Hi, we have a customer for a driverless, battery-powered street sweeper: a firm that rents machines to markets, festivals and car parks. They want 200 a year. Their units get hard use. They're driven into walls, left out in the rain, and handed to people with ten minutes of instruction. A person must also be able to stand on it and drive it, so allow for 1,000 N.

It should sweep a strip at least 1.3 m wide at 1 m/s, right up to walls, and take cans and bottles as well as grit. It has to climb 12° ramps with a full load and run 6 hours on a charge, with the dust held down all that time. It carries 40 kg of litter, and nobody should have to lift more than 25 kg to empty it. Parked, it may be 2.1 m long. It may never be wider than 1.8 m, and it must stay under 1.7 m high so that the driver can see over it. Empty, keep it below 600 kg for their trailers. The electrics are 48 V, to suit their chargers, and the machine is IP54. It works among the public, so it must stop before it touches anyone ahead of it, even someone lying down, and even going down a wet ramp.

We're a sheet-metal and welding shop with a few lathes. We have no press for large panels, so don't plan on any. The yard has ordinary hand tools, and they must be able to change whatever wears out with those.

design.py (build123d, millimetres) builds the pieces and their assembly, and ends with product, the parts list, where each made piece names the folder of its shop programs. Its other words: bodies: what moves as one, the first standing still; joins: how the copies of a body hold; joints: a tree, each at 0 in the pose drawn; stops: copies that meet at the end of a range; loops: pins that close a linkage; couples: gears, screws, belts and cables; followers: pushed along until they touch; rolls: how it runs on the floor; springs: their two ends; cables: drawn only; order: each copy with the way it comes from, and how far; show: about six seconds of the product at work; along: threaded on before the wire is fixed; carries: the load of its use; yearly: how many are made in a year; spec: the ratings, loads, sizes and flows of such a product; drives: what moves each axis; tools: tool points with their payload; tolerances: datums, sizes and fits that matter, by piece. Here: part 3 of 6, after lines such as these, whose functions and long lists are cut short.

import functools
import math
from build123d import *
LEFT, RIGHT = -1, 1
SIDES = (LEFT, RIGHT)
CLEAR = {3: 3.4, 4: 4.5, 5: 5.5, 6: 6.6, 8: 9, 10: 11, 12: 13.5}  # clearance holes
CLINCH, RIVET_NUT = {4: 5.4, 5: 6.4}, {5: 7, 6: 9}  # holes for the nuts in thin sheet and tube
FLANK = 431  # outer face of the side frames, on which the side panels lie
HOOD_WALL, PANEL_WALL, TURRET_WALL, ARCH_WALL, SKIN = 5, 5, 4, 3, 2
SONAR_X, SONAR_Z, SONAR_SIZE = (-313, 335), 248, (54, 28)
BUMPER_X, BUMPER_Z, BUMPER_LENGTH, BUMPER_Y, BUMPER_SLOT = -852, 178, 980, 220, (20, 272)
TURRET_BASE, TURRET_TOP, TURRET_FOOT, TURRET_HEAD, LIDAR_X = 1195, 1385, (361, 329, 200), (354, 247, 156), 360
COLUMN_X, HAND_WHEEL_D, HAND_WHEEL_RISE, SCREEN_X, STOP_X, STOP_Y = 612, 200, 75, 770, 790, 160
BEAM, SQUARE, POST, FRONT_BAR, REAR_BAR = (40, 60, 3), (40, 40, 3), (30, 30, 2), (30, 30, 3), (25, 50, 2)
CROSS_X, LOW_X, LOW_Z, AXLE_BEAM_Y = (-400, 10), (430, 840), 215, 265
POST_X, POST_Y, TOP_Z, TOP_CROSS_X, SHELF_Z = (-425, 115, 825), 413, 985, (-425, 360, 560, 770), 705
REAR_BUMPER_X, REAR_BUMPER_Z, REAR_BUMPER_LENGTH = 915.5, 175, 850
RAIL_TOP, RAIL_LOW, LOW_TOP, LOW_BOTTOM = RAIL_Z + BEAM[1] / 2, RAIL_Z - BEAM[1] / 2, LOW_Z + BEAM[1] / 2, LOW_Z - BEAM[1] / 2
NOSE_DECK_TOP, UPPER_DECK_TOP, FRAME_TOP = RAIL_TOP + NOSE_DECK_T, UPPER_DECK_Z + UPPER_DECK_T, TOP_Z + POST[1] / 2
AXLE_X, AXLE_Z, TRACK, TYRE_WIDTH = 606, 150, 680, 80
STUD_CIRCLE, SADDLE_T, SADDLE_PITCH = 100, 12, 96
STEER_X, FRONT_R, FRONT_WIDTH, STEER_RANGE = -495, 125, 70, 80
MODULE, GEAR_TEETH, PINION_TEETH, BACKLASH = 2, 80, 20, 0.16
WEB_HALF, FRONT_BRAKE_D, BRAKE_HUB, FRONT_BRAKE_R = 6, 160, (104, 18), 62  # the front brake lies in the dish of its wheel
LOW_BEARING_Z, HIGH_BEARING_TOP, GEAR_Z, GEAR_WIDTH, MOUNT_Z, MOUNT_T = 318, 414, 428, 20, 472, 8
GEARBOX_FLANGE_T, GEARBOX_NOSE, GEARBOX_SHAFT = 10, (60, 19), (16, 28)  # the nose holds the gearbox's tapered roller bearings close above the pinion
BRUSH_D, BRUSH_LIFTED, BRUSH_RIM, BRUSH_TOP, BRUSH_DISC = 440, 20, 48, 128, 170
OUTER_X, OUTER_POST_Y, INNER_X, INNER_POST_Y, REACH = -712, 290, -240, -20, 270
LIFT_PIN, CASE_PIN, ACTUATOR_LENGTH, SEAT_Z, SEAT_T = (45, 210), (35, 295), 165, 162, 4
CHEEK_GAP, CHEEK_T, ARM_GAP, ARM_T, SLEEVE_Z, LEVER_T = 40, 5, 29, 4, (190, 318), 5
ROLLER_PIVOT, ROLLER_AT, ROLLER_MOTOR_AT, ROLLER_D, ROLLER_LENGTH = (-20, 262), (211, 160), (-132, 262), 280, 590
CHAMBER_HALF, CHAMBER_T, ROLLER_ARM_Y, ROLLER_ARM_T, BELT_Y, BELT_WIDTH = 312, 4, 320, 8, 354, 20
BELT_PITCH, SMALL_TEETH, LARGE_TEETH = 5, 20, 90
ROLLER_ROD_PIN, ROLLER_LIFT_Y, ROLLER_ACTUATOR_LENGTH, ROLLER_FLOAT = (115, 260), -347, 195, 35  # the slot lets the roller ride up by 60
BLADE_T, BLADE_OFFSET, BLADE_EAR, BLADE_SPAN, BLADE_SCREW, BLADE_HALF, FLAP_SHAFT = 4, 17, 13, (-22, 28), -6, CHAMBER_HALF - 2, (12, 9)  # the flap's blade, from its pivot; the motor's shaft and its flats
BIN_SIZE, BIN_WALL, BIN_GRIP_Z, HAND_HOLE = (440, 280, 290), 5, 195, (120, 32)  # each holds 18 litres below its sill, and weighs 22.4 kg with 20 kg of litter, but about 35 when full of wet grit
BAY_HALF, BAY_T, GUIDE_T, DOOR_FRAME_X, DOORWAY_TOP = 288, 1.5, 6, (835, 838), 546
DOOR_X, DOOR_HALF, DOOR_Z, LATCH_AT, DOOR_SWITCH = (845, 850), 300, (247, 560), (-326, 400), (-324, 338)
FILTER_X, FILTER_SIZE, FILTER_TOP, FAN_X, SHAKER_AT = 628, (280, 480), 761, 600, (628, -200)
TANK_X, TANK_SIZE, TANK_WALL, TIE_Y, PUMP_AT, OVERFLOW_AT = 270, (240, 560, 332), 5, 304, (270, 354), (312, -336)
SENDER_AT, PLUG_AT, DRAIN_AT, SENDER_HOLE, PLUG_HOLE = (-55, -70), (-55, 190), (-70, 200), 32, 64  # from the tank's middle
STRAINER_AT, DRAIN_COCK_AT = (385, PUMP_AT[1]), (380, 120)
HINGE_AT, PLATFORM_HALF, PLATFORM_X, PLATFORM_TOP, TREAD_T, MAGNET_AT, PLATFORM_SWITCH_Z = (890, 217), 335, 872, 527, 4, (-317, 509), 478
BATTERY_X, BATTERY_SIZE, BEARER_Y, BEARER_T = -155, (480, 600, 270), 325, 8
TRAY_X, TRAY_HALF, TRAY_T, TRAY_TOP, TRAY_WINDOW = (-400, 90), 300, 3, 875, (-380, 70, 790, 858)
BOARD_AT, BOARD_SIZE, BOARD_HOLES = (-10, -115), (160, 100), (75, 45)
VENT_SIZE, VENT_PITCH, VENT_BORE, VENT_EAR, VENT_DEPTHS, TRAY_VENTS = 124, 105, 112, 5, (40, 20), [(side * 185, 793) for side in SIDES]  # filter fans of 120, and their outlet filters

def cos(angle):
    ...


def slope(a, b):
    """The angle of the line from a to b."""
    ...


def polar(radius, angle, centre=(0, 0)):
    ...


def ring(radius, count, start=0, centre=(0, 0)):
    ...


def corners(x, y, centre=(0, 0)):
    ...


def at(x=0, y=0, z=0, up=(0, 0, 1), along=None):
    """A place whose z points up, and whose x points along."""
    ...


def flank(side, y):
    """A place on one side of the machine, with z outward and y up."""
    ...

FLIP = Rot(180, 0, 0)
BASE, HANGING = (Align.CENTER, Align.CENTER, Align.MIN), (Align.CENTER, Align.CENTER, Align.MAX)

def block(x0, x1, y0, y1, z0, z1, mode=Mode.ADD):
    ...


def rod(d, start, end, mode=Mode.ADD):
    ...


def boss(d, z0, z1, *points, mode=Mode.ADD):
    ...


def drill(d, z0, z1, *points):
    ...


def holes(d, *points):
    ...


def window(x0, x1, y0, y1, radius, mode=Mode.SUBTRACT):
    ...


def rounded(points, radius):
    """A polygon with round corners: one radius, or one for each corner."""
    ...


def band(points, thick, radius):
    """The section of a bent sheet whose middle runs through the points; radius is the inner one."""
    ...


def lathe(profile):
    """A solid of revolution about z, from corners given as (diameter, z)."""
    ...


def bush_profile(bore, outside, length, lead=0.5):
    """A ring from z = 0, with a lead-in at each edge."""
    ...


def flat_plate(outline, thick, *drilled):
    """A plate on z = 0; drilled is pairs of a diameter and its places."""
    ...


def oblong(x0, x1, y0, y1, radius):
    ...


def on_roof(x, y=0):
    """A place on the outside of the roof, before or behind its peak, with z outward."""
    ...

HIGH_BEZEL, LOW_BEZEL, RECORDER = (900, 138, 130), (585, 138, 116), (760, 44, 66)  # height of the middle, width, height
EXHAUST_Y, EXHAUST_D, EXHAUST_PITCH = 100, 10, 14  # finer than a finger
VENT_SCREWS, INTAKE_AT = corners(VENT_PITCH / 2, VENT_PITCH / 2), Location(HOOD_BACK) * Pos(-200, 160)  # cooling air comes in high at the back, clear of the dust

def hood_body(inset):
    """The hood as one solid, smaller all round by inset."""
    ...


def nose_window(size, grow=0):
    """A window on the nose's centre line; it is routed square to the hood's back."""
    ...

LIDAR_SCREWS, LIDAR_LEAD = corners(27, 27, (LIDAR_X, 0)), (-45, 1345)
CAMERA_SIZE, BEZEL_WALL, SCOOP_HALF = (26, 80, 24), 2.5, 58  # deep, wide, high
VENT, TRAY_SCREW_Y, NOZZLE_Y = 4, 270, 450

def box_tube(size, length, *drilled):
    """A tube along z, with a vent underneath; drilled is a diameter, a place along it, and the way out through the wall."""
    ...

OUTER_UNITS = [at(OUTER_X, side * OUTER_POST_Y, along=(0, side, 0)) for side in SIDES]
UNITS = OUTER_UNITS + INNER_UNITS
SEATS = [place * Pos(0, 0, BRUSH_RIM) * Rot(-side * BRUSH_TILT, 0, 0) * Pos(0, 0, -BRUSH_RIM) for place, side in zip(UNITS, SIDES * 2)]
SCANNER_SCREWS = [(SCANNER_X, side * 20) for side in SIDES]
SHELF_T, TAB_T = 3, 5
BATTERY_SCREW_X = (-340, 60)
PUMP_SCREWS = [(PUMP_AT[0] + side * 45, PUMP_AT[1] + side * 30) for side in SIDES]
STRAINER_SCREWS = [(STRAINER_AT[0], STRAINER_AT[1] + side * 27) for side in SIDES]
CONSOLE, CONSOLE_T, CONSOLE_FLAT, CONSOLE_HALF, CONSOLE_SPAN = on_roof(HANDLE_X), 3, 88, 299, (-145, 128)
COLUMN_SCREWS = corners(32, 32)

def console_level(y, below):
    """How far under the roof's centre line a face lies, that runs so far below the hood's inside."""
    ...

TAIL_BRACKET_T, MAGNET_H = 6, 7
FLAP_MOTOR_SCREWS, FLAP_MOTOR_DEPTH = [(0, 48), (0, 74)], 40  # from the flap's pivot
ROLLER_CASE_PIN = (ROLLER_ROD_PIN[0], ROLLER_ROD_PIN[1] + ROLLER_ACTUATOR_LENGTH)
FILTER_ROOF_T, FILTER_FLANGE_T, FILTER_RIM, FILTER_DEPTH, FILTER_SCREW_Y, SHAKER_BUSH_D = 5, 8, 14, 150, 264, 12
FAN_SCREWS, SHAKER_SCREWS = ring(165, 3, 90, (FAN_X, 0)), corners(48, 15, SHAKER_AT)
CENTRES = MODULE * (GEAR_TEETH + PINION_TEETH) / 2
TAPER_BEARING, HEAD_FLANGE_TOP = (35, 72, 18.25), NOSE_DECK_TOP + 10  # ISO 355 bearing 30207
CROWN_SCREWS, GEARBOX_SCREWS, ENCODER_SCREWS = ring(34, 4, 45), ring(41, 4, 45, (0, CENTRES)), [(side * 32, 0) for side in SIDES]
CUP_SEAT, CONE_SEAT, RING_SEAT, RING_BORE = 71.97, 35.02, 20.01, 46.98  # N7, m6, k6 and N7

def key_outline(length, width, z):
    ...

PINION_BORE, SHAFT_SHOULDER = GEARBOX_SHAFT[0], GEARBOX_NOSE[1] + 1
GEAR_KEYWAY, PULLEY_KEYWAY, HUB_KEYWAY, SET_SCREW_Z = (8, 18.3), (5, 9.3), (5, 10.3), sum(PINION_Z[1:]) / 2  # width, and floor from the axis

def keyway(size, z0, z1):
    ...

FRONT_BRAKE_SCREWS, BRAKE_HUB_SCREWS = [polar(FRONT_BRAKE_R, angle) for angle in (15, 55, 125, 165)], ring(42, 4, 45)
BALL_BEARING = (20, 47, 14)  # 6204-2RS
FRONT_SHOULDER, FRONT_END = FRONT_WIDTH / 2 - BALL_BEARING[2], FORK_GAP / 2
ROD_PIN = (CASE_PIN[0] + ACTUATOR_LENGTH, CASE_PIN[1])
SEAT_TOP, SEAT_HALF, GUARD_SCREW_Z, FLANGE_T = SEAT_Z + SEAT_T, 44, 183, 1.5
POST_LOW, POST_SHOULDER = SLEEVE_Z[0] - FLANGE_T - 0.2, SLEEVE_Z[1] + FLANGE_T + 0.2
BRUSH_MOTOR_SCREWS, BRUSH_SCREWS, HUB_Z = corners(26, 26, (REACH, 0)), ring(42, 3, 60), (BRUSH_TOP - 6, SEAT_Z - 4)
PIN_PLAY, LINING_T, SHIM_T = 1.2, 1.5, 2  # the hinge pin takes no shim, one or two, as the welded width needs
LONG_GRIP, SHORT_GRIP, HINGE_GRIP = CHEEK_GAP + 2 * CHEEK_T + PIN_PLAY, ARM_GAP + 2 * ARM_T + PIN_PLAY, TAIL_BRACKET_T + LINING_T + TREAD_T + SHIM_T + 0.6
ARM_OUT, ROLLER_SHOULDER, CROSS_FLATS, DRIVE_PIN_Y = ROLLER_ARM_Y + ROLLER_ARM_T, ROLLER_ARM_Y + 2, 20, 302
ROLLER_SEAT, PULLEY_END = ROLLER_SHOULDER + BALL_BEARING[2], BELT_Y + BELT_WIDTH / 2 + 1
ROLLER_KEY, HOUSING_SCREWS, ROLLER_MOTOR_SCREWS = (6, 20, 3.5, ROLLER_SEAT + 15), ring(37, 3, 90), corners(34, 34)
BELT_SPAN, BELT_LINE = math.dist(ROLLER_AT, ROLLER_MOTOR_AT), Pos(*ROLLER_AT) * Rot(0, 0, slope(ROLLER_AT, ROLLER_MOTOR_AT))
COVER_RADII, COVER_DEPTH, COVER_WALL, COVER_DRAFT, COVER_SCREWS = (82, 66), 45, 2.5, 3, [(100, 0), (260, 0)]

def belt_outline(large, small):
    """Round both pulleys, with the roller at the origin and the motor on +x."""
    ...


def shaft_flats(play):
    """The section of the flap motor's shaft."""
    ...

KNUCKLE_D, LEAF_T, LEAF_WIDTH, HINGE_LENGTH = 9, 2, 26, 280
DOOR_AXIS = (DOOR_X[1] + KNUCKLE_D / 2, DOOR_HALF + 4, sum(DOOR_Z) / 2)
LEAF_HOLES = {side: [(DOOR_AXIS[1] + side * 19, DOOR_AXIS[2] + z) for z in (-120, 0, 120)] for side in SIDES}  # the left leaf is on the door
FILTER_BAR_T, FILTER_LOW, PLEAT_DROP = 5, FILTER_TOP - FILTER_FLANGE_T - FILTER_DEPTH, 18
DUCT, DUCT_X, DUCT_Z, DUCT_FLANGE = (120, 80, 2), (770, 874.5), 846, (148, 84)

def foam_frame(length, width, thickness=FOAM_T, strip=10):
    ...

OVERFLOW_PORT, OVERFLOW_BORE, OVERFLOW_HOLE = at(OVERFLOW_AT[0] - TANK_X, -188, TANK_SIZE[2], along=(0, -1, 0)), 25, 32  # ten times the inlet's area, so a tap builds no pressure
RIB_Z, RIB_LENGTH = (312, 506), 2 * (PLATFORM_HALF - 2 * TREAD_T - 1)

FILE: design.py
def make_platform():
    """Drawn folded up, with the tread facing forward. When it is down, its flanges rest on the rear bumper and the tread lies 12 under the bin door."""
    (pin_x, pin_z), x, y = HINGE_AT, PLATFORM_X + TREAD_T / 2, PLATFORM_HALF - TREAD_T / 2
    edge = pin_x + pin_z - REAR_BUMPER_Z - REAR_BAR[1] / 2
    with BuildPart() as part:
        extrude(Pos(0, 0, pin_z - 15) * band([(edge, -y), (x, -y), (x, y), (edge, y)], TREAD_T, TREAD_T), PLATFORM_TOP - pin_z + 15, dir=(0, 0, 1))
        with BuildSketch(Plane.XZ):
            Polygon((PLATFORM_X - 1, pin_z - 16), (edge + 1, pin_z - 16), (edge + 1, pin_z + 17), (pin_x + 15, pin_z + 4), (PLATFORM_X - 1, pin_z + 4), align=None)
            add(oblong(pin_x - 10, pin_x + 15, pin_z - 13, pin_z + 10, (10, 13, 0, 0)), mode=Mode.SUBTRACT)
            with Locations(HINGE_AT):
                Circle(5.1)
        extrude(amount=PLATFORM_HALF + 1, both=True, mode=Mode.SUBTRACT)
        with BuildSketch(Plane.YZ.offset(PLATFORM_X)):  # slots for grip and drainage, and a hand hole under the outer rib
            with Locations((0, RIB_Z[0] + 78)):
                with GridLocations(50, 0, 11, 1):
                    SlotOverall(100, 12, rotation=90)
            with Locations((0, RIB_Z[1] - 33)):
                SlotOverall(*HAND_HOLE)
        extrude(amount=TREAD_T, mode=Mode.SUBTRACT)
    return part.part


def make_platform_rib():
    return box_tube(POST, RIB_LENGTH)


# ---------------------------------------------------------------- Electronics box
FOOT_T, TRAY_LIP, TRAY_RIM, TRAY_RIM_T, EAR_T, LID_FOAM_T, LID_GAP = 4, 26, 12, 4, 3, 6, 4
SHELF_TOP = SHELF_Z + POST[1] / 2
TRAY_Z, TRAY_MIDDLE, TRAY_LENGTH = SHELF_TOP + FOOT_T, sum(TRAY_X) / 2, TRAY_X[1] - TRAY_X[0]
TRAY_FLOOR, LID_Z = TRAY_Z + TRAY_T, TRAY_TOP + TRAY_RIM_T + LID_GAP
# Each bought unit's middle, size, cooling fins, sockets in a row, and rows: signals on the left, power on the right
COMPUTER, ROUTER, INERTIAL_UNIT = ((-270, -205), (200, 150, 60), 7, 14, 1), ((-78, -240), (110, 80, 30), 0, 5, 1), ((36, -240), (50, 50, 25), 0, 1, 1)
SAFETY_RELAY, CONVERTER_12, CONVERTER_24 = ((-310, -80), (120, 70, 60), 0, 8, 2), ((-163, -75), (110, 70, 35), 4, 7, 1), ((-290, 25), (160, 90, 45), 5, 2, 1)
DISTRIBUTOR, MAIN_FUSE, PRECHARGE = ((-103, 30), (150, 80, 45), 0, 9, 2), ((32, 180), (60, 35, 40), 0, 3, 1), ((-85, 105), (60, 35, 30), 0, 2, 1)
CONTACTORS = [((32, y), (60, 60, 65), 0, 2, 2) for y in (100, 15)]
STEERING_DRIVER, ROLLER_DRIVER, TRACTION_CONTROLLER = ((-300, 125), (140, 85, 40), 4, 5, 1), ((-300, 235), (140, 85, 40), 4, 5, 1), ((-110, 210), (180, 130, 50), 6, 8, 1)
TRAY_UNITS = [COMPUTER, ROUTER, INERTIAL_UNIT, SAFETY_RELAY, CONVERTER_12, CONVERTER_24, DISTRIBUTOR, *CONTACTORS, PRECHARGE, MAIN_FUSE, STEERING_DRIVER, ROLLER_DRIVER, TRACTION_CONTROLLER]
UNIT_SCREWS = [(x + end * (size[0] / 2 + 7), y) for (x, y), size, *_ in TRAY_UNITS for end in SIDES]
TRAY_SCREWS = [(x, side * TRAY_SCREW_Y) for x in POST_X[:2] for side in SIDES]
LID_SCREWS, LID_NUT_D = [(TRAY_MIDDLE + x, side * (TRAY_HALF + 13)) for side in SIDES for x in range(-225, 226, 150)], 7.1
STANDOFFS, STANDOFF_LENGTH, BOARD_T = corners(*BOARD_HOLES, BOARD_AT), 12, 1.6
ACTUATOR_PLUGS = [(x, -42) for x in range(-54, 55, 27)]
SUPPLY_PLUG, CAN_PLUGS, OUTPUT_PLUGS = (-58, 42), [(-38, 42), (-20, 42)], [(x, 42) for x in range(12, 59, 23)]


def make_tray():
    """Welded tight to its ends and its cover."""
    y, z = TRAY_HALF - TRAY_T / 2, TRAY_Z + TRAY_T / 2
    with BuildPart() as part:
        extrude(Plane.YZ.offset(TRAY_MIDDLE) * band([(-y, TRAY_TOP), (-y, z), (y, z), (y, TRAY_TOP)], TRAY_T, 4), TRAY_LENGTH / 2 - TRAY_T, both=True)
        drill(CLINCH[4], TRAY_Z, TRAY_FLOOR, *UNIT_SCREWS)
        drill(4.2, TRAY_Z, TRAY_FLOOR, *STANDOFFS)
        extrude(Plane.XZ * oblong(*TRAY_WINDOW, 6), TRAY_HALF + 1, both=True, mode=Mode.SUBTRACT)
    return part.part


def make_tray_end():
    screws = [(y + i, z + j) for y, z in TRAY_VENTS for i, j in VENT_SCREWS]
    return flat_plate(oblong(-TRAY_HALF, TRAY_HALF, TRAY_Z, TRAY_TOP, (7, 7, 0, 0)), TRAY_T, (VENT_BORE, TRAY_VENTS), (CLINCH[5], screws))


def make_tray_foot():
    return flat_plate(oblong(POST_X[0] - 13, POST_X[1] + 13, -18, 18, 4), FOOT_T, (CLEAR[6], [(x, 0) for x in POST_X[:2]]))


def make_tray_cover():
    """The rim on which the lid's gasket lies."""
    with BuildPart() as part:
        with BuildSketch():
            window(*TRAY_X, -TRAY_HALF - TRAY_LIP, TRAY_HALF + TRAY_LIP, 6, Mode.ADD)
            window(TRAY_X[0] + TRAY_RIM, TRAY_X[1] - TRAY_RIM, TRAY_RIM - TRAY_HALF, TRAY_HALF - TRAY_RIM, 3)
            holes(LID_NUT_D, *LID_SCREWS)
        extrude(amount=TRAY_RIM_T)
    return part.part


def make_lid_gasket():
    return foam_frame(TRAY_LENGTH - 2, 2 * TRAY_HALF, LID_FOAM_T)


def make_tray_lid():
    """Screwed down on standoffs, which set the gasket's squeeze. It slides out between the posts when a side panel is off."""
    front, back, z = TRAY_X[0] - 4, TRAY_X[1] + 4, LID_Z + TRAY_T / 2
    with BuildPart() as part:
        extrude(Plane.XZ * band([(front, z - 25), (front, z), (back, z), (back, z - 25)], TRAY_T, 4), TRAY_HALF + TRAY_LIP, both=True)
        drill(CLEAR[5], LID_Z, LID_Z + TRAY_T, *LID_SCREWS)
    return part.part


def cable_grommet(side):
    """A rubber plate over a window of the tray, with a tight hole for each cable; the knife cuts through which the plugs are pushed are left out"""
    x0, x1, z0, z1 = TRAY_WINDOW
    return flat_plate(oblong(x0 - 14, x1 + 14, z0 - 14, z1 + 14, 8), TRAY_T, *[(d, [point]) for d, point in cable_ports(side)])


def make_left_cable_grommet():
    return cable_grommet(LEFT)


def make_right_cable_grommet():
    return cable_grommet(RIGHT)


def make_output_board():
    return flat_plate(oblong(-BOARD_SIZE[0] / 2, BOARD_SIZE[0] / 2, -BOARD_SIZE[1] / 2, BOARD_SIZE[1] / 2, 0), BOARD_T, (3.2, corners(*BOARD_HOLES)))


# ---------------------------------------------------------------- Standard parts
CAP_HEAD, BUTTON_HEAD = {3: 5.5, 4: 7, 5: 8.5, 6: 10, 8: 13, 10: 16}, {5: (9.5, 2.75), 6: (10.5, 3.3), 8: (14, 4.4)}
SOCKET, SPANNER = {3: 2.5, 4: 3, 5: 4, 6: 5, 8: 6, 10: 8}, {5: 8, 6: 10, 8: 13, 10: 16, 12: 17, 16: 24, 22: 30}


def hexagon(flats, z0, z1, mode=Mode.ADD):
    extrude(Face(Wire.make_polygon([(*p, z0) for p in ring(flats / 2 / cos(30), 6)])), z1 - z0, dir=(0, 0, 1), mode=mode)


@functools.cache
def make_cap_screw(d, length):
    with BuildPart() as part:
        add(lathe([(0, -length), (d - 0.8, -length), (d, 0.4 - length), (d, 0), (CAP_HEAD[d], 0), (CAP_HEAD[d], d), (0, d)]))
        hexagon(SOCKET[d], 0.45 * d, d, Mode.SUBTRACT)
    return part.part


@functools.cache
def make_button_screw(d, length):
    head, high = BUTTON_HEAD[d]
    with BuildPart() as part:
        add(lathe([(0, -length), (d - 0.8, -length), (d, 0.4 - length), (d, 0), (head, 0), (head, 0.15 * high), (0.88 * head, 0.45 * high), (0.45 * head, high), (0, high)]))
        hexagon(0.6 * d, 0.4 * high, high, Mode.SUBTRACT)
    return part.part


def make_hexagon_bolt(d, length, head):
    with BuildPart() as part:
        boss(d, -length, 0)
        hexagon(SPANNER[d], 0, head)
    return part.part


def make_wing_screw():
    with BuildPart() as part:
        add(lathe([(0, -16), (5.2, -16), (6, -15.6), (6, 0), (13, 0), (10, 8), (0, 8)]))
        extrude(Plane.XZ * rounded([(-5, 1), (5, 1), (16, 9), (13, 16), (0, 7), (-13, 16), (-16, 9)], (0, 0, 3, 3, 0, 3, 3)), 1.25, both=True)
    return part.part


@functools.cache
def make_nut(d, high, collar=0):
    with BuildPart() as part:
        hexagon(SPANNER[d], 0, high)
        if collar:
            boss(0.9 * SPANNER[d], high, high + collar)
        drill(d, 0, high + collar)
    return part.part


def make_kingpin_nut():
    with BuildPart() as part:
        add(lathe([(25, 0), (38, 0), (38, 7), (34, 7), (32, 10.5), (25, 10.5)]))
        with PolarLocations(19, 4):  # for the spanner
            Box(4, 5, 7, align=BASE, mode=Mode.SUBTRACT)
    return part.part


@functools.cache
def make_washer(bore, outside, thick):
    return lathe([(bore, 0), (outside, 0), (outside, thick), (bore, thick)])


@functools.cache
def make_plain_pin(d, length):
    """Studs, set screws and tie rods, from z = 0 to length."""
    lead = math.copysign(0.5, length)
    return lathe([(0, 0), (d, 0), (d, length - lead), (d - 1, length), (0, length)])


def make_clip():
    with BuildPart() as part:
        add(make_washer(8, 16, 1))
        block(0, 9, -3.3, 3.3, 0, 1, Mode.SUBTRACT)
    return part.part


def make_key(key, d, high):
    width, length, depth, z = key
    with BuildPart() as part:
        extrude(Plane.YZ.offset(d / 2 - depth) * key_outline(length, width, z), high)
    return part.part


@functools.cache
def make_flanged_bush(bore, outside, length, flange, thick):
    """The flange stands on z = 0."""
    return lathe([(bore, thick - length), (outside - 0.6, thick - length), (outside, thick - length + 0.6), (outside, 0), (flange, 0), (flange, thick), (bore + 1, thick), (bore, thick - 0.5)])


@functools.cache
def make_ring(bore, outside, width):
    return lathe(bush_profile(bore, outside, width, 0.3))


def taper_ring(seat, play):
    """A ring of a tapered bearing, wide end up; the rollers are drawn as part of the cone"""
    width, lead = TAPER_BEARING[2], 0.6 if seat < 50 else -0.6
    return lathe([(seat, 0.3), (seat + lead, 0), (50 + play, 0), (59 + play, width), (seat + lead, width), (seat, width - 0.3)])


def make_bearing_cone():
    return taper_ring(TAPER_BEARING[0], 0)


def make_bearing_cup():
    return taper_ring(TAPER_BEARING[1], 0.1)


def ball_track(play):
    """Where the rings of a ball bearing meet; the balls are drawn as a bead on the inner one"""
    width = BALL_BEARING[2]
    return [(29 + play, 0), (29 + play, 3.5 - play), (40 + play, 3.5 - play), (40 + play, width - 3.5 + play), (29 + play, width - 3.5 + play), (29 + play, width)]


def make_inner_ring():
    bore, _, width = BALL_BEARING
    return lathe([(bore, 0.5), (bore + 1, 0), *ball_track(0), (bore + 1, width), (bore, width - 0.5)])


def make_outer_ring():
    _, outside, width = BALL_BEARING
    return lathe([(outside, 0.5), (outside - 1, 0), *ball_track(0.06), (outside - 1, width), (outside, width - 0.5)])


SHOULDER_THREAD, JAM_NUT_T, DISC_SPRINGS_T = 13, 4, 3


def make_shoulder_screw(length):
    """To ISO 7379, with a shoulder of 10."""
    tip = -length - SHOULDER_THREAD
    with BuildPart() as part:
        add(lathe([(0, tip), (7, tip), (8, tip + 0.5), (8, -length), (9.97, -length), (9.97, 0), (16, 0), (16, 7), (0, 7)]))
        hexagon(5, 3, 7, Mode.SUBTRACT)
    return part.part


def make_tube_cap(size):
    width, height, wall = size
    with BuildPart() as part:
        extrude(oblong(-width / 2, width / 2, -height / 2, height / 2, 2 * wall), 3)
        fillet(part.edges().group_by(Axis.Z)[-1], 2)
        extrude(oblong(wall - width / 2, width / 2 - wall, wall - height / 2, height / 2 - wall, wall), -12)  # its ribs are left out
        extrude(oblong(wall + 2 - width / 2, width / 2 - wall - 2, wall + 2 - height / 2, height / 2 - wall - 2, 1), -12, mode=Mode.SUBTRACT)
    return part.part


@functools.cache
def make_clinch_nut(d):
    body = {4: 7.9, 5: 8.7}[d]
    return lathe([(d, -0.9), (CLINCH[d], -0.9), (CLINCH[d], 0), (body, 0), (body, 2), (d, 2)])


RIVET_NUT_THREAD = (-4, -12)


@functools.cache
def make_rivet_nut(d):
    """Its small head and the collar that is upset behind the wall are left out"""
    start, end = RIVET_NUT_THREAD
    return lathe([(d, end), (RIVET_NUT[d] - 0.6, end), (RIVET_NUT[d], end + 0.5), (RIVET_NUT[d], 0), (d + 0.4, 0), (d + 0.4, start), (d, start)])


def make_shoulder_washer():
    """The screw clamps its sleeve, and the panel can grow under its flange"""
    return lathe([(5.3, -PANEL_WALL), (8, -PANEL_WALL), (8, 0), (16, 0), (16, 1), (5.3, 1)])


def make_cover_spacer():
    with BuildPart() as part:
        hexagon(SPANNER[5], 0, COVER_DEPTH)
        boss(5, -ROLLER_ARM_T, 0)
        drill(5, COVER_DEPTH - 12, COVER_DEPTH)
    return part.part


# ---------------------------------------------------------------- Bought units
MOTOR_OFFSET, BRAKE_Y, HUB_FACE, BRAKE_SCREWS = 125, 190, TRACK / 2 - 2, ring(45, 3, 90)
PAD_Z = LOW_BOTTOM - SADDLE_T - AXLE_Z
PAD_SCREWS = corners(SADDLE_PITCH / 2, AXLE_BEAM_Y)

def make_transaxle():
    with BuildPart() as part:
        rod(170, (0, -45, 0), (0, 45, 0))
        rod(132, (MOTOR_OFFSET, -45, 0), (MOTOR_OFFSET, 45, 0))
        block(0, MOTOR_OFFSET, -45, 45, -66, 66)
        rod(140, (MOTOR_OFFSET, 45, 0), (MOTOR_OFFSET, BRAKE_Y, 0))
        block(MOTOR_OFFSET - 25, MOTOR_OFFSET + 25, 100, 160, 50, 80)  # terminal box
        rod(44, (0, -292, 0), (0, 292, 0))
        for side in SIDES:
            block(-65, 65, side * AXLE_BEAM_Y - 20, side * AXLE_BEAM_Y + 20, PAD_Z - 14, PAD_Z)
            rod(25.1, (0, side * 100, 0), (0, side * 292, 0), Mode.SUBTRACT)
        drill(CLEAR[10], 0, PAD_Z, *PAD_SCREWS)
        for x, z in BRAKE_SCREWS:
            rod(5, (MOTOR_OFFSET + x, BRAKE_Y, z), (MOTOR_OFFSET + x, BRAKE_Y - 14, z), Mode.SUBTRACT)
    return part.part


def make_half_shaft():
    with BuildPart() as part:
        add(lathe([(0, 101), (25, 101), (25, 292.5), (44, 292.5), (44, HUB_FACE - 14), (124, HUB_FACE - 14), (124, HUB_FACE), (60, HUB_FACE), (60, HUB_FACE + 7), (58, HUB_FACE + 8), (0, HUB_FACE + 8)]))
        drill(10, HUB_FACE - 14, HUB_FACE, *ring(STUD_CIRCLE / 2, 4, 45))
    return part.part


def make_brake():
    with BuildPart() as part:
        add(lathe([(0, 0), (104, 0), (104, 6), (76, 6), (76, 12), (104, 12), (104, 36), (0, 36)]))
        boss(12, 0, 36, *BRAKE_SCREWS)
        block(-75, -50, -5, 5, 22, 27)  # release lever
        drill(CLEAR[5], 0, 36, *BRAKE_SCREWS)
    return part.part


def tyre(radius, width, rim):
    """A solid tyre with round shoulders and two grooves, about z."""
    with BuildPart() as part:
        with BuildSketch(Plane.XZ):
            add(oblong(rim, radius, -width / 2, width / 2, (0, 18, 18, 0)))
            with Locations((radius, -11), (radius, 11)):
                Rectangle(8, 5, mode=Mode.SUBTRACT)
        revolve(axis=Axis.Z)
    return part.part


def make_rear_wheel():
    with BuildPart() as part:
        add(tyre(AXLE_Z, TYRE_WIDTH, 100))
        boss(202, -2, 4)
        drill(60.2, -2, 4)
        drill(CLEAR[10], -2, 4, *ring(STUD_CIRCLE / 2, 4, 45))
    return part.part


def make_front_wheel():
    with BuildPart() as part:
        add(tyre(FRONT_R, FRONT_WIDTH, 85))
        boss(172, -WEB_HALF, WEB_HALF)
        drill(CLEAR[8], -WEB_HALF, WEB_HALF, *BRAKE_HUB_SCREWS)
        boss(64, -FRONT_WIDTH / 2, FRONT_WIDTH / 2)
        drill(40, -FRONT_WIDTH / 2, FRONT_WIDTH / 2)
        for side in SIDES:
            drill(RING_BORE, side * FRONT_SHOULDER, side * FRONT_WIDTH / 2)
    return part.part


def make_front_brake():
    """Coil, springs and discs in a sealed case, centred on the axle's spacer; z = 0 is the wheel's web."""
    (hub_d, hub_length), back = BRAKE_HUB, FRONT_END - WEB_HALF
    with BuildPart() as part:
        add(Pos(0, 0, 2) * lathe(bush_profile(27.2, FRONT_BRAKE_D, back - 2)))
        drill(hub_d + 0.2, 0, hub_length + 1)
        drill(66, 0, FRONT_WIDTH / 2 - WEB_HALF + 2)
        drill(8, back - 16, back, *FRONT_BRAKE_SCREWS)
        drill(12, back - 8, back, (0, FRONT_BRAKE_R))  # socket
    return part.part


def make_front_brake_hub():
    """The discs slide on its teeth, which are left out"""
    with BuildPart() as part:
        add(lathe(bush_profile(64.2, *BRAKE_HUB)))
        drill(8, 0, BRAKE_HUB[1], *BRAKE_HUB_SCREWS)
    return part.part


def make_steering_motor():
    with BuildPart() as part:
        boss(GEARBOX_NOSE[0], -GEARBOX_NOSE[1], 0)
        extrude(oblong(-35, 35, -35, 35, 6), GEARBOX_FLANGE_T)
        boss(62, 0, 62)
        block(-30, 30, -30, 30, 62, 180)
        boss(56, 180, 205)
        block(-12, 12, 30, 46, 150, 176)  # plug
        drill(PINION_BORE + 0.1, -GEARBOX_NOSE[1], 30)
        drill(5, 0, GEARBOX_FLANGE_T, *[(x, y - CENTRES) for x, y in GEARBOX_SCREWS])
    return part.part


def keyed_shaft(d, z0, z1, key_z, collar=None):
    """An output shaft with its 5 mm key on +x."""
    with BuildPart() as part:
        boss(d, z0, z1)
        block(0, d / 2 + 2, -2.5, 2.5, *key_z)
        if collar:
            boss(*collar)
    return part.part


def make_steering_motor_shaft():
    end = -SHAFT_SHOULDER - GEARBOX_SHAFT[1]
    return keyed_shaft(PINION_BORE - 0.02, end, 29, (end + 2, -SHAFT_SHOULDER - 1), (25, -SHAFT_SHOULDER, -GEARBOX_NOSE[1] - 0.2))


def make_encoder():
    with BuildPart() as part:
        block(-40, 40, -8, 8, 0, 3)
        boss(50, 0, 34)
        drill(16.2, 0, 24)
        drill(CLEAR[5], 0, 3, *ENCODER_SCREWS)
    return part.part


def make_brush_motor():
    with BuildPart() as part:
        boss(36, -3, 0)
        extrude(oblong(-36, 36, -36, 36, 8), 45)
        boss(70, 45, 118)
        boss(50, 118, 126)
        for side in SIDES:  # plugs for supply and CAN, in and out
            block(-26, 0, side * 22, side * 43, 66, 82)
        drill(20.1, -3, 30)
        drill(5, 0, 12, *[(x - REACH, y) for x, y in BRUSH_MOTOR_SCREWS])
    return part.part


def make_brush_motor_shaft():
    low, high = (z - SEAT_TOP for z in HUB_Z)
    with BuildPart() as part:
        add(keyed_shaft(15.98, low + 0.5, high, (low + 4, high - 4), (20, high, 29)))
        drill(6, low, low + 18)
    return part.part


def make_side_brush():
    """Tufts of polypropylene set in a disc; they bend, but are drawn as a stiff fluted cone"""
    tufts, disc_low = 40, BRUSH_TOP - 12
    star = lambda r, z: Face(Wire.make_polygon([(*polar(r * (1 - 0.035 * (k % 2)), 180 * k / tufts), z) for k in range(2 * tufts)]))
    with BuildPart() as part:
        loft([star(BRUSH_D / 2 - 26, BRUSH_LIFTED), star(BRUSH_D / 2, BRUSH_RIM), star(BRUSH_DISC / 2 - 2, disc_low + 2)], ruled=True)
        add(lathe([(0, BRUSH_LIFTED), (BRUSH_D - 130, BRUSH_LIFTED), (110, disc_low), (0, disc_low)]), mode=Mode.SUBTRACT)
        boss(BRUSH_DISC, disc_low, BRUSH_TOP)
        drill(40, disc_low, BRUSH_TOP)
        drill(6, disc_low, BRUSH_TOP, *BRUSH_SCREWS)
    return part.part


def make_actuator(stroke):
    """Its rear eye is the origin, and it pushes along x."""
    with BuildPart() as part:
        rod(20, (0, 0.5 - CHEEK_GAP / 2, 0), (0, CHEEK_GAP / 2 - 0.5, 0))
        block(0, 12, -12, 12, -9, 9)
        extrude(Plane.YZ.offset(12) * oblong(-19, 19, -52, 14, 10), 30)
        rod(27, (42, 0, 0), (72 + stroke, 0, 0))
        rod(34, (42, 0, -33), (105, 0, -33))
        rod(16.1, (50, 0, 0), (72 + stroke, 0, 0), Mode.SUBTRACT)
        rod(10.05, (0, -25, 0), (0, 25, 0), Mode.SUBTRACT)
    return part.part


def make_actuator_rod(length):
    """Of an actuator that is drawn so long between its eyes."""
    with BuildPart() as part:
        rod(20, (0, 0.5 - ARM_GAP / 2, 0), (0, ARM_GAP / 2 - 0.5, 0))
        rod(16, (85 - length, 0, 0), (0, 0, 0))
        rod(10.05, (0, -25, 0), (0, 25, 0), Mode.SUBTRACT)
    return part.part


def make_roller_brush():
    """Eight chevron rows of bristles on a hollow core, with a slot for the drive pin in each end."""
    with BuildPart() as part:
        with BuildSketch(mode=Mode.PRIVATE) as rows:
            Circle(48)
            for k in range(8):
                Polygon(polar(40, 45 * k - 8), polar(ROLLER_D / 2, 45 * k - 6), polar(ROLLER_D / 2, 45 * k + 6), polar(40, 45 * k + 8), align=None)
        add(Solid.extrude_linear_with_rotation(rows.face(), (0, 0, 0), (0, 0, ROLLER_LENGTH / 2), 35))
        mirror(about=Plane.XY)
        boss(50, -DRIVE_PIN_Y - 6, DRIVE_PIN_Y + 6)
        drill(80, 30 - ROLLER_LENGTH / 2, ROLLER_LENGTH / 2 - 30)
        drill(25.2, -DRIVE_PIN_Y - 6, DRIVE_PIN_Y + 6)
        for side in SIDES:
            block(-26, 26, -3.1, 3.1, side * (DRIVE_PIN_Y - 3.1), side * (DRIVE_PIN_Y + 6), Mode.SUBTRACT)
    return part.part


def make_roller_motor():
    with BuildPart() as part:
        boss(50, 0, 3)
        extrude(oblong(-45, 45, -45, 45, 10), 150, dir=(0, 0, -1))
        boss(76, -172, -150)
        block(-14, 14, -58, -45, -140, -110)  # plug
        drill(14.1, -30, 3)
        drill(6, -14, 0, *ROLLER_MOTOR_SCREWS)
    return part.part


def make_roller_motor_shaft():
    return keyed_shaft(13.98, -29, PULLEY_END - ROLLER_ARM_Y, (16, 44))


def make_flap_motor():
    with BuildPart() as part:
        boss(20, -3, 0)
        extrude(oblong(-16, 16, -16, 86, (15, 15, 6, 6)), FLAP_MOTOR_DEPTH)
        block(-26, -16, 54, 70, 20, 36)  # plug
        drill(FLAP_SHAFT[0] + 0.1, -3, 25)
        drill(CLEAR[5], 0, FLAP_MOTOR_DEPTH, *FLAP_MOTOR_SCREWS)
    return part.part


FLAP_SHAFT_THREAD = (BLADE_HALF - BLADE_T - CHAMBER_HALF - CHAMBER_T + 0.5, -20)


def make_flap_motor_shaft():
    start, end = FLAP_SHAFT_THREAD
    with BuildPart() as part:
        extrude(shaft_flats(0), -start, dir=(0, 0, -1))
        add(make_plain_pin(8, end))
        boss(FLAP_SHAFT[0], BLADE_HALF - CHAMBER_HALF - CHAMBER_T, 24)
    return part.part


def pulley_d(teeth):
    return teeth * BELT_PITCH / math.pi - 1.14


def toothed_rim(teeth):
    """The rim of an HTD 5M pulley, where the belt runs."""
    with BuildPart() as part:
        with BuildSketch(Plane.XY.offset(BELT_Y - BELT_WIDTH / 2 - 1)):
            Circle(pulley_d(teeth) / 2)
            holes(3.2, *ring(pulley_d(teeth) / 2 - 0.5, teeth, 180 / teeth))
        extrude(amount=BELT_WIDTH + 2)
    return part.part


PULLEY_SET_Y = 339


def make_small_pulley():
    with BuildPart() as part:
        add(toothed_rim(SMALL_TEETH))
        boss(30, PULLEY_SET_Y - 6, PULLEY_END - BELT_WIDTH - 2)
        boss(36, PULLEY_END - BELT_WIDTH - 3, PULLEY_END - BELT_WIDTH - 2)
        boss(36, PULLEY_END, PULLEY_END + 1)
        drill(14, ARM_OUT, PULLEY_END + 1)
        keyway(PULLEY_KEYWAY, ARM_OUT, PULLEY_END + 1)
        rod(5, (0, 0, PULLEY_SET_Y), (-20, 0, PULLEY_SET_Y), Mode.SUBTRACT)
    return part.part


def make_large_pulley():
    with BuildPart() as part:
        add(toothed_rim(LARGE_TEETH))
        boss(27, ROLLER_SEAT, PULLEY_END)
        drill(28, ROLLER_SEAT, PULLEY_END, *ring(42, 6))
        drill(18, ROLLER_SEAT, PULLEY_END)
        keyway((6, 11.8), ROLLER_SEAT, PULLEY_END)
    return part.part


def make_belt():
    """Drawn by its back, without teeth"""
    radii = pulley_d(LARGE_TEETH) / 2, pulley_d(SMALL_TEETH) / 2
    with BuildPart() as part:
        with BuildSketch():
            add(BELT_LINE * belt_outline(*[r + 1.7 for r in radii]))
            add(BELT_LINE * belt_outline(*radii), mode=Mode.SUBTRACT)
        extrude(amount=BELT_WIDTH)
    return part.part


def make_filter():
    """A pleated panel in a frame. Its rubber flange lies on z = 0; it is 10 thick, and is drawn as squeezed by a fifth"""
    x, y = FILTER_SIZE[0] / 2, FILTER_SIZE[1] / 2
    pleats = [(-x + 6 + k * (2 * x - 12) / 24, -PLEAT_DROP - 12 - 110 * (k % 2)) for k in range(25)]
    with BuildPart() as part:
        extrude(oblong(-x - FILTER_RIM, x + FILTER_RIM, -y - FILTER_RIM, y + FILTER_RIM, 8), FILTER_FLANGE_T)
        extrude(oblong(-x, x, -y, y, 4), FILTER_DEPTH, dir=(0, 0, -1))
        block(8 - x, x - 8, 8 - y, y - 8, -FILTER_DEPTH, FILTER_FLANGE_T, Mode.SUBTRACT)
        extrude(Plane.XZ * rounded([*pleats, *[(u, z + 12) for u, z in pleats[::-1]]], 0), y - 4, both=True)
    return part.part


FAN_Z, FAN_LOW, FAN_HIGH = FILTER_TOP + FILTER_ROOF_T, 34, 124


def make_fan():
    """A centrifugal fan that stands on its inlet, and blows along x."""
    z, (wide, high, wall) = DUCT_Z - FAN_Z, DUCT
    with BuildPart() as part:
        boss(170, 0, FAN_LOW)
        boss(300, FAN_LOW, FAN_HIGH)
        for x, y in FAN_SCREWS:
            with Locations(Rot(0, 0, slope((FAN_X, 0), (x, y))) * Pos(125, 0)):
                Box(100, 24, 3, align=BASE)
        extrude(Plane.YZ * oblong(EXHAUST_Y - wide / 2 + wall, EXHAUST_Y + wide / 2 - wall, z - high / 2 + wall, z + high / 2 - wall, wall), DUCT_X[0] + 20 - FAN_X)
        boss(110, FAN_HIGH, FAN_HIGH + 70)
        drill(292, FAN_LOW + 3, FAN_HIGH - 3)
        drill(140, 0, FAN_LOW + 3)
        block(3, 200, EXHAUST_Y - wide / 2 + 5, EXHAUST_Y + wide / 2 - 5, z - high / 2 + 5, z + high / 2 - 5, Mode.SUBTRACT)
        drill(12.1, FAN_HIGH - 3, FAN_HIGH + 40)
        drill(CLEAR[5], 0, 3, *[(x - FAN_X, y) for x, y in FAN_SCREWS])
    return part.part


def make_impeller():
    with BuildPart() as part:
        boss(250, FAN_HIGH - 10, FAN_HIGH - 7)
        boss(12, FAN_HIGH - 7, FAN_HIGH + 39)
        with PolarLocations(95, 10):
            with Locations(Pos(0, 0, FAN_LOW + 8) * Rot(0, 0, 35)):
                Box(60, 2, FAN_HIGH - FAN_LOW - 18, align=BASE)
    return part.part


def make_shaker():
    with BuildPart() as part:
        block(-59, 59, -26, 26, 0, 3)
        block(-24, 24, -24, 24, 0, 24)
        rod(58, (0, -78, 34), (0, 42, 34))
        drill(CLEAR[5], 0, 3, *[(x - SHAKER_AT[0], y - SHAKER_AT[1]) for x, y in SHAKER_SCREWS])
    return part.part


def make_pump():
    with BuildPart() as part:
        block(-55, 55, -38, 38, 0, 3)
        block(-30, 30, -16, 16, 0, 20)
        rod(50, (-70, 0, 40), (30, 0, 40))
        block(30, 75, -22, 22, 14, 66)
        boss(30, 66, 96, (52, 0))  # solenoid valve
        drill(CLEAR[5], 0, 3, *[(x - PUMP_AT[0], y - PUMP_AT[1]) for x, y in PUMP_SCREWS])
    return part.part


def make_grommet(hole, bore, wall=4.6):
    return lathe([(bore, -wall - 2.4), (hole - 1, -wall - 2.4), (hole + 0.6, -wall - 0.4), (hole, -wall), (hole, 0), (hole + 6, 0), (hole + 6, 2), (bore, 2)])


def make_tank_fitting():
    return lathe([(10, -10), (19, -10), (21.2, -8), (21.2, 0), (28, 0), (28, 4), (15, 4), (15, 18), (10, 18)])


SENDER_HEAD, SENDER_LENGTH, STRAINER_PORT = 16, 310, (24, 42)


def make_level_sender():
    """A float on a tube of reed contacts, drawn at its lowest."""
    low = -SENDER_LENGTH
    return lathe([(0, low), (28, low), (28, low + 26), (12, low + 26), (12, -10), (SENDER_HOLE - 1, -10), (SENDER_HOLE + 1.2, -8), (SENDER_HOLE + 1.2, 0), (44, 0), (44, 10), (20, SENDER_HEAD), (0, SENDER_HEAD)])


def make_tank_plug():
    """Over the drain; a lance goes in here to flush the tank."""
    with BuildPart() as part:
        add(lathe([(0, -10), (PLUG_HOLE - 1, -10), (PLUG_HOLE + 1.2, -8), (PLUG_HOLE + 1.2, 0), (PLUG_HOLE + 10, 0), (PLUG_HOLE + 10, 4), (0, 4)]))
        block(-3, 3, -22, 22, 4, 20)
    return part.part


def make_strainer():
    """Its bowl unscrews upward."""
    reach, z = STRAINER_PORT
    with BuildPart() as part:
        extrude(oblong(-10, 10, -35, 35, 4), 3)
        add(lathe([(0, 0), (34, 0), (34, 55), (30, 55), (30, 96), (24, 100), (0, 100)]))
        rod(16, (-reach, 0, z), (reach, 0, z))
        drill(CLEAR[5], 0, 3, *[(0, y - STRAINER_AT[1]) for _, y in STRAINER_SCREWS])
    return part.part


def make_drain_cock():
    """Drawn shut, in one piece with its lever"""
    with BuildPart() as part:
        add(lathe([*PANEL_NECK, (32, 0), (32, 4), (20, 4), (20, 18), (0, 18)]))
        rod(12, (0, 0, 11), (0, -24, 11))
        block(-15, 15, -3, 3, 18, 26)
    return part.part


ELBOW_RISE, ELBOW_REACH = 32, 50


def make_overflow_elbow():
    with BuildPart() as part:
        add(lathe([(0, -10), (OVERFLOW_HOLE - 1, -10), (OVERFLOW_HOLE + 1.2, -8), (OVERFLOW_HOLE + 1.2, 0), (42, 0), (42, 4), (35, 4), (35, ELBOW_RISE + 18), (0, ELBOW_RISE + 18)]))
        rod(OVERFLOW_BORE + 6, (0, 0, ELBOW_RISE), (ELBOW_REACH, 0, ELBOW_RISE))
        drill(OVERFLOW_BORE + 1, -10, ELBOW_RISE + 14)
        rod(OVERFLOW_BORE, (0, 0, ELBOW_RISE), (ELBOW_REACH, 0, ELBOW_RISE), Mode.SUBTRACT)
    return part.part


def make_hinge_leaf(side):
    """Half of a piano hinge about z; the right half holds the pin."""
    back, half, knuckles = -KNUCKLE_D / 2, HINGE_LENGTH / 2, 7
    with BuildPart() as part:
        block(back, back + LEAF_T, side * 5, side * LEAF_WIDTH, -half, half)
        for k in range(side == LEFT, knuckles, 2):
            low, high = k * HINGE_LENGTH / knuckles - half + 0.1, (k + 1) * HINGE_LENGTH / knuckles - half - 0.1
            boss(KNUCKLE_D, low, high)
            block(back, back + LEAF_T, 0, side * 5, low, high)
        if side == RIGHT:
            boss(5, -half, half)
        else:
            drill(5.1, -half, half)
        for y, z in LEAF_HOLES[side]:
            rod(CLEAR[5], (back, y - DOOR_AXIS[1], z - DOOR_AXIS[2]), (0, y - DOOR_AXIS[1], z - DOOR_AXIS[2]), Mode.SUBTRACT)
    return part.part


LATCH_GRIP, CAM_T = DOOR_X[1] - DOOR_FRAME_X[0], 4


def make_latch():
    return lathe([(12.1, 0.2 - LATCH_GRIP), (22, 0.2 - LATCH_GRIP), (22, 0), (28, 0), (26, 5), (12.1, 5)])


def make_latch_handle():
    """It hangs down when the latch is shut."""
    end = 0.2 - LATCH_GRIP - CAM_T
    with BuildPart() as part:
        block(-4, 4, -4, 4, end, 0)
        boss(12, -LATCH_GRIP, 5.1)
        boss(24, 5.1, 19)
        extrude(Pos(0, 0, 11) * oblong(-8, 8, -100, 0, (7, 7, 0, 0)), 8)
        drill(6, end, end + 12)
    return part.part


def make_latch_cam():
    """Its leading edge is a ramp, which draws the door in by 3."""
    with BuildPart() as part:
        extrude(oblong(-9, 34, -11, 11, 6), -CAM_T)
        block(-4.05, 4.05, -4.05, 4.05, -CAM_T, 0, Mode.SUBTRACT)
        extrude(Plane.YZ.offset(14) * rounded([(-11, -3), (2, 0), (-11, 0)], 0), 21, dir=(1, 0, 0), mode=Mode.SUBTRACT)
    return part.part


SWITCH_LENGTH, SWITCH_GAP = 45, 2


def make_guard_switch():
    """Its face lies on z = 0."""
    return lathe([(0, -SWITCH_LENGTH), (11, -SWITCH_LENGTH), (12, 0.5 - SWITCH_LENGTH), (12, -0.5), (11, 0), (0, 0)])


def make_nozzle():
    with BuildPart() as part:
        boss(6, RIVET_NUT_THREAD[1], 0)
        hexagon(14, 0, 18)
        boss(9, 18, 26)
        rod(6, (0, 0, 9), (18, 0, 9))
    return part.part


def make_battery():
    length, width, height = BATTERY_SIZE
    with BuildPart() as part:
        extrude(oblong(-length / 2, length / 2, -width / 2, width / 2, 8), height)
        block(10 - length / 2, length / 2 - 10, -BEARER_Y - 20, BEARER_Y + 20, 0, 6)
        block(120, 180, width / 2, width / 2 + 26, 190, 220)  # 175 A plug
        block(60, 85, width / 2, width / 2 + 14, 195, 215)  # CAN plug
        block(200, 225, width / 2, width / 2 + 14, 195, 215)  # plug for the main switch
        block(130, 170, -width / 2 - 26, -width / 2, 190, 220)  # charging plug
        for side in SIDES:
            block(side * length / 2, side * (length / 2 - 20), -60, 60, height - 70, height - 35, Mode.SUBTRACT)  # hand holds
        drill(CLEAR[8], 0, 6, *[(x - BATTERY_X, side * BEARER_Y) for x in BATTERY_SCREW_X for side in SIDES])
    return part.part


@functools.cache
def make_tray_unit(size, fins, sockets, rows):
    """A case on two ears, with cooling fins and rows of sockets on top."""
    length, width, height = size
    with BuildPart() as part:
        extrude(oblong(-length / 2, length / 2, -width / 2, width / 2, 4), height - 8)
        block(-length / 2 - 14, length / 2 + 14, -10, 10, 0, EAR_T)
        for k in range(fins):
            y = width / 2 - 6 - k * (width / 2 - 6) / fins
            block(6 - length / 2, length / 2 - 6, y - 1.5, y + 1.5, height - 8, height)
        with Locations(*[(length * ((k + 0.5) / sockets - 0.5), side * width / 4, height) for k in range(sockets) for side in SIDES[:rows]]):
            Box(0.7 * length / sockets, 14, 8, align=HANGING)
        drill(CLEAR[4], 0, EAR_T, *[(end * (length / 2 + 7), 0) for end in SIDES])
    return part.part


def make_vent(depth):
    """A louvred case that seals on z = 0; the filter mat, and a fan's rotor, are left out"""
    half = VENT_SIZE / 2
    with BuildPart() as part:
        extrude(oblong(-half, half, -half, half, 4), depth)
        drill(VENT_BORE, 0, depth - 3)
        drill(16, VENT_EAR, depth, *VENT_SCREWS)
        drill(CLEAR[5], 0, VENT_EAR, *VENT_SCREWS)
        with BuildSketch(Plane.XY.offset(depth)):
            for y in range(-45, 46, 9):
                with Locations((0, y)):
                    Rectangle(2 * round(math.sqrt(52**2 - y**2)), 6)
        extrude(amount=-3, mode=Mode.SUBTRACT)
    return part.part


def make_aerial():
    return lathe([(0, -14), (16, -14), (16, 0), (58, 0), (58, 8), (50, 40), (40, 46), (0, 46)])


def make_lidar():
    with BuildPart() as part:
        add(lathe([(0, 0), (90, 0), (90, 20), (86, 20), (86, 48), (90, 48), (90, 68), (82, 72), (0, 72)]))
        rod(14, (35, -16, 10), (62, -28, 10))
        drill(5, 0, 10, *[(x - LIDAR_X, y) for x, y in LIDAR_SCREWS])
    return part.part


def make_scanner():
    with BuildPart() as part:
        extrude(oblong(-30, 30, -30, 30, 8), 36)
        add(lathe([(0, 36), (56, 36), (48, 68), (42, 72), (0, 72)]))
        drill(5, 0, 10, *[(0, y) for _, y in SCANNER_SCREWS])
    return part.part


def make_depth_camera():
    deep, wide, high = CAMERA_SIZE
    with BuildPart() as part:
        block(0, deep, -wide / 2, wide / 2, -high / 2, high / 2)
        for y in (-26, -4, 10, 26):
            rod(9, (0, y, 0), (1.5, y, 0), Mode.SUBTRACT)
    return part.part


def make_recorder():
    with BuildPart() as part:
        extrude(nose_window(RECORDER, -0.5), 36)
        with BuildPart():
            extrude(nose_window(RECORDER, 5), 36)
            add(hood_body(HOOD_WALL), mode=Mode.INTERSECT)
        add(hood_body(0), mode=Mode.INTERSECT)
    return part.part


def make_sonar():
    with BuildPart() as part:
        with BuildSketch():
            SlotOverall(*SONAR_SIZE)
        extrude(amount=2.5)
        with BuildSketch():
            SlotOverall(SONAR_SIZE[0] - 3.4, SONAR_SIZE[1] - 3.4)
        extrude(amount=-20)
        drill(16, 1.5, 2.5, (-13, 0), (13, 0))
    return part.part


def make_speaker():
    return lathe([(0, -14), (164, -2), (164, 0), (180, 0), (180, -5), (70, -26), (70, -42), (0, -42)])


def make_lamp():
    return lathe([(0, -14), (16, -14), (16, 0), (56, 0), (56, 14), (40, 21), (0, 24)])


PANEL_NECK = [(0, -30), (20, -30), (20, -16), (22, -16), (22, 0)]  # M22 x 1.5, for holes of 22.5 to IEC 60947-5-1


def make_beacon():
    with BuildPart() as part:
        add(lathe([*PANEL_NECK, (66, 0), (66, 12), (60, 12), (60, 50), (0, 50)]))
        fillet(part.edges().sort_by(Axis.Z)[-1], 22)
    return part.part


def make_stop_button():
    return lathe([*PANEL_NECK, (34, 0), (34, 5), (22, 8), (22, 16), (40, 18), (40, 25), (28, 30), (0, 31)])


def make_reset_button():
    return lathe([*PANEL_NECK, (30, 0), (30, 6), (24, 8), (22, 8), (22, 10), (0, 10)])


def make_drive_lever():
    """A thumb paddle beside the grab handle, drawn at rest in its boot"""
    with BuildPart() as part:
        add(lathe([*PANEL_NECK, (34, 0), (34, 5), (24, 8), (12, 18), (0, 18)]))
        extrude(Plane.YZ * oblong(-13, 13, 16, 36, 6), 4, both=True)
    return part.part


def make_screen():
    with BuildPart() as part:
        add(lathe([*PANEL_NECK, (0, 0)]))
        extrude(oblong(-48, 48, -50, 50, 6), 12)
        block(-40, 40, -42, 42, 11.5, 12, Mode.SUBTRACT)
    return part.part


def make_isolator():
    with BuildPart() as part:
        add(lathe([*PANEL_NECK, (56, 0), (56, 6), (30, 10), (0, 10)]))
        block(-24, 24, -5, 5, 6, 24)
    return part.part


def make_charge_socket():
    return lathe([*PANEL_NECK, (40, 0), (40, 4), (32, 4), (32, 20), (0, 20)])


def make_water_inlet():
    return lathe([(8, -30), *PANEL_NECK[1:], (32, 0), (32, 5), (16, 5), (16, 22), (8, 22)])


def make_magnet():
    return lathe([(0, -TAB_T - 2), (5, -TAB_T - 2), (5, 0), (25, 0), (25, MAGNET_H), (0, MAGNET_H)])


def make_safety_edge():
    with BuildPart() as part:
        with BuildSketch():
            add(oblong(0, 22, -9, 9, (0, 8, 8, 0)))
            holes(9, (12, 0))
        extrude(amount=BUMPER_LENGTH)
    return part.part


COLUMN_FACE, COLUMN_T = console_level(CONSOLE_FLAT, CONSOLE_T / 2) - CONSOLE_T / 2, 7
HAND_HUB = (HAND_WHEEL_RISE - 48, HAND_WHEEL_RISE - 18)


def make_column():
    with BuildPart() as part:
        extrude(oblong(-42, 42, -42, 42, 8), COLUMN_T, dir=(0, 0, -1))
        boss(70, -70, 0)
        drill(20.1, -40, 0)
        drill(CLEAR[5], -COLUMN_T, 0, *COLUMN_SCREWS)
    return part.part


def make_column_shaft():
    with BuildPart() as part:
        add(keyed_shaft(15.98, HAND_HUB[0], HAND_HUB[1] - 0.5, (HAND_HUB[0] + 3, HAND_HUB[1] - 4), (20, COLUMN_FACE - 39, HAND_HUB[0])))
        drill(6, HAND_HUB[1] - 18, HAND_HUB[1])
    return part.part


def make_column_seal():
    """Sits in the hood's hole; its lip runs on the shaft, above the water that comes down the roof."""
    return lathe([(22, -HOOD_WALL), (24, -HOOD_WALL), (25.4, 1 - HOOD_WALL), (25.4, 0), (36, 0), (36, 2), (24, 9), (19.6, 9), (19.6, 7), (22, 5)])


def make_hand_wheel():
    rim = HAND_WHEEL_D / 2 - 13
    with BuildPart() as part:
        with BuildSketch(Plane.XZ):
            add(oblong(rim - 13, rim + 13, HAND_WHEEL_RISE - 14, HAND_WHEEL_RISE + 14, 12))
        revolve(axis=Axis.Z)
        boss(54, *HAND_HUB)
        spoke = rounded([(20, HAND_HUB[1] - 16), (rim, HAND_WHEEL_RISE - 6), (rim, HAND_WHEEL_RISE + 4), (20, HAND_HUB[1] - 4)], 0)
        for angle in (60, 180, 300):
            extrude(Rot(0, 0, angle) * Location(Plane.XZ) * spoke, 9, both=True)
        drill(16, *HAND_HUB)
        keyway(HUB_KEYWAY, *HAND_HUB)
    return part.part


# ---------------------------------------------------------------- Places
UP, DOWN, FORE, AFT, PORT, STARBOARD = (0, 0, 1), (0, 0, -1), (-1, 0, 0), (1, 0, 0), (0, -1, 0), (0, 1, 0)


def placed(piece, places):
    return [place * piece for place in places]


def on_flank(side, x, z, out):
    """A place so far outside the side frame, with z outward and y up."""
    return flank(side, FLANK + out) * Pos(-side * x, z)


def sideways(point, y):
    """A place at a point of the side view, with z away from the middle and y up."""
    side = math.copysign(1, y)
    return flank(side, abs(y)) * Pos(-side * point[0], point[1])


def axle(point):
    return at(point[0], 0, point[1], STARBOARD)


def pattern(place, points, z, turn=Location()):
    return [place * Pos(x, y, z) * turn for x, y in points]


def each(places, *others):
    return [place * other for place in places for other in others]


def spot(place, x=0, y=0, z=0):
    return tuple(round(v, 3) for v in (place * Pos(x, y, z)).position)


def way(place, x=0, y=0, z=1):
    return tuple(round(v, 5) + 0.0 for v in (place * Pos(x, y, z)).position - place.position)


HANDS = ((1, LEFT, "left"), (2, RIGHT, "right"))
BRUSHES = [(k + offset, side, f"{row} {hand}") for offset, row in ((0, "outer"), (2, "inner")) for k, side, hand in HANDS]
ORIGIN, KINGPIN_AT, PINION_AT = Location(), Pos(STEER_X, 0), Pos(STEER_X, CENTRES) * Rot(0, 0, 180 / PINION_TEETH)
FRONT_AXLE_AT, ROLLER_AXIS, MOTOR_AXIS, BRAKE_AT = axle((STEER_X, FRONT_R)), axle(ROLLER_AT), axle(ROLLER_MOTOR_AT), sideways((AXLE_X + MOTOR_OFFSET, AXLE_Z), BRAKE_Y)
HUBS, SPINDLES = [sideways((AXLE_X, AXLE_Z), side * TRACK / 2) for side in SIDES], each(SEATS, Pos(REACH, 0))
HOUSINGS = [sideways(ROLLER_AT, side * ARM_OUT) for side in SIDES]
WHEEL_BEARINGS = [sideways((STEER_X, FRONT_R), side * FRONT_SHOULDER) for side in SIDES]
FRONT_BRAKE_AT = sideways((STEER_X, FRONT_R), WEB_HALF)
ROLLER_BEARINGS = [sideways(ROLLER_AT, side * ROLLER_SHOULDER) for side in SIDES]
TAPER_BEARINGS = each([KINGPIN_AT], Pos(0, 0, LOW_BEARING_Z + TAPER_BEARING[2]) * FLIP, Pos(0, 0, HIGH_BEARING_TOP - TAPER_BEARING[2]))
ROLLER_ACTUATOR = at(ROLLER_CASE_PIN[0], ROLLER_LIFT_Y, ROLLER_CASE_PIN[1], FORE, DOWN)
ACTUATORS = [*each(UNITS, Pos(CASE_PIN[0], 0, CASE_PIN[1])), ROLLER_ACTUATOR]
CHEEK_OUT, BOSS_OUT = CHEEK_GAP / 2 + CHEEK_T, CHAMBER_HALF + CHAMBER_T  # the roller's arms clear the bushes by 2.5; collars, set at assembly, take up the play
LIFT_PINS, SHORT_PINS = each(UNITS, sideways(LIFT_PIN, CHEEK_OUT)), each(UNITS, sideways(ROD_PIN, (ARM_GAP + PIN_PLAY) / 2 + ARM_T))
CASE_PINS = [*each(UNITS, sideways(CASE_PIN, CHEEK_OUT)), at(ROLLER_CASE_PIN[0], ROLLER_LIFT_Y + CHEEK_OUT + PIN_PLAY / 2, ROLLER_CASE_PIN[1], STARBOARD)]
FRICTION_HINGE, HINGE_SHIM = [sideways(HINGE_AT, side * (PLATFORM_HALF + LINING_T + TAIL_BRACKET_T)) for side in SIDES]
HINGE_PIN = HINGE_SHIM * Pos(0, 0, SHIM_T)
DISC_SPRINGS = sideways(HINGE_AT, TREAD_T - PLATFORM_HALF) * FLIP  # 1700 N on two linings: 9.5 N m, against 13 of the platform's weight when it is level
CLIPS = [pin * Pos(0, 0, -grip - 1.025) for pins, grip in ((LIFT_PINS + CASE_PINS, LONG_GRIP), (SHORT_PINS, SHORT_GRIP), ([HINGE_PIN], HINGE_GRIP)) for pin in pins]
WIDE_WASHERS = [*each(OUTER_UNITS, Pos(0, 0, NOSE_DECK_TOP)), *each(OUTER_UNITS, Pos(0, 0, POST_LOW) * FLIP), *[sideways(ROLLER_PIVOT, side * ARM_OUT) for side in SIDES]]
END_WASHERS = [*each(SPINDLES, Pos(0, 0, HUB_Z[0]) * FLIP), ROLLER_AXIS * Pos(0, 0, PULLEY_END), on_roof(COLUMN_X) * Pos(0, 0, HAND_HUB[1])]
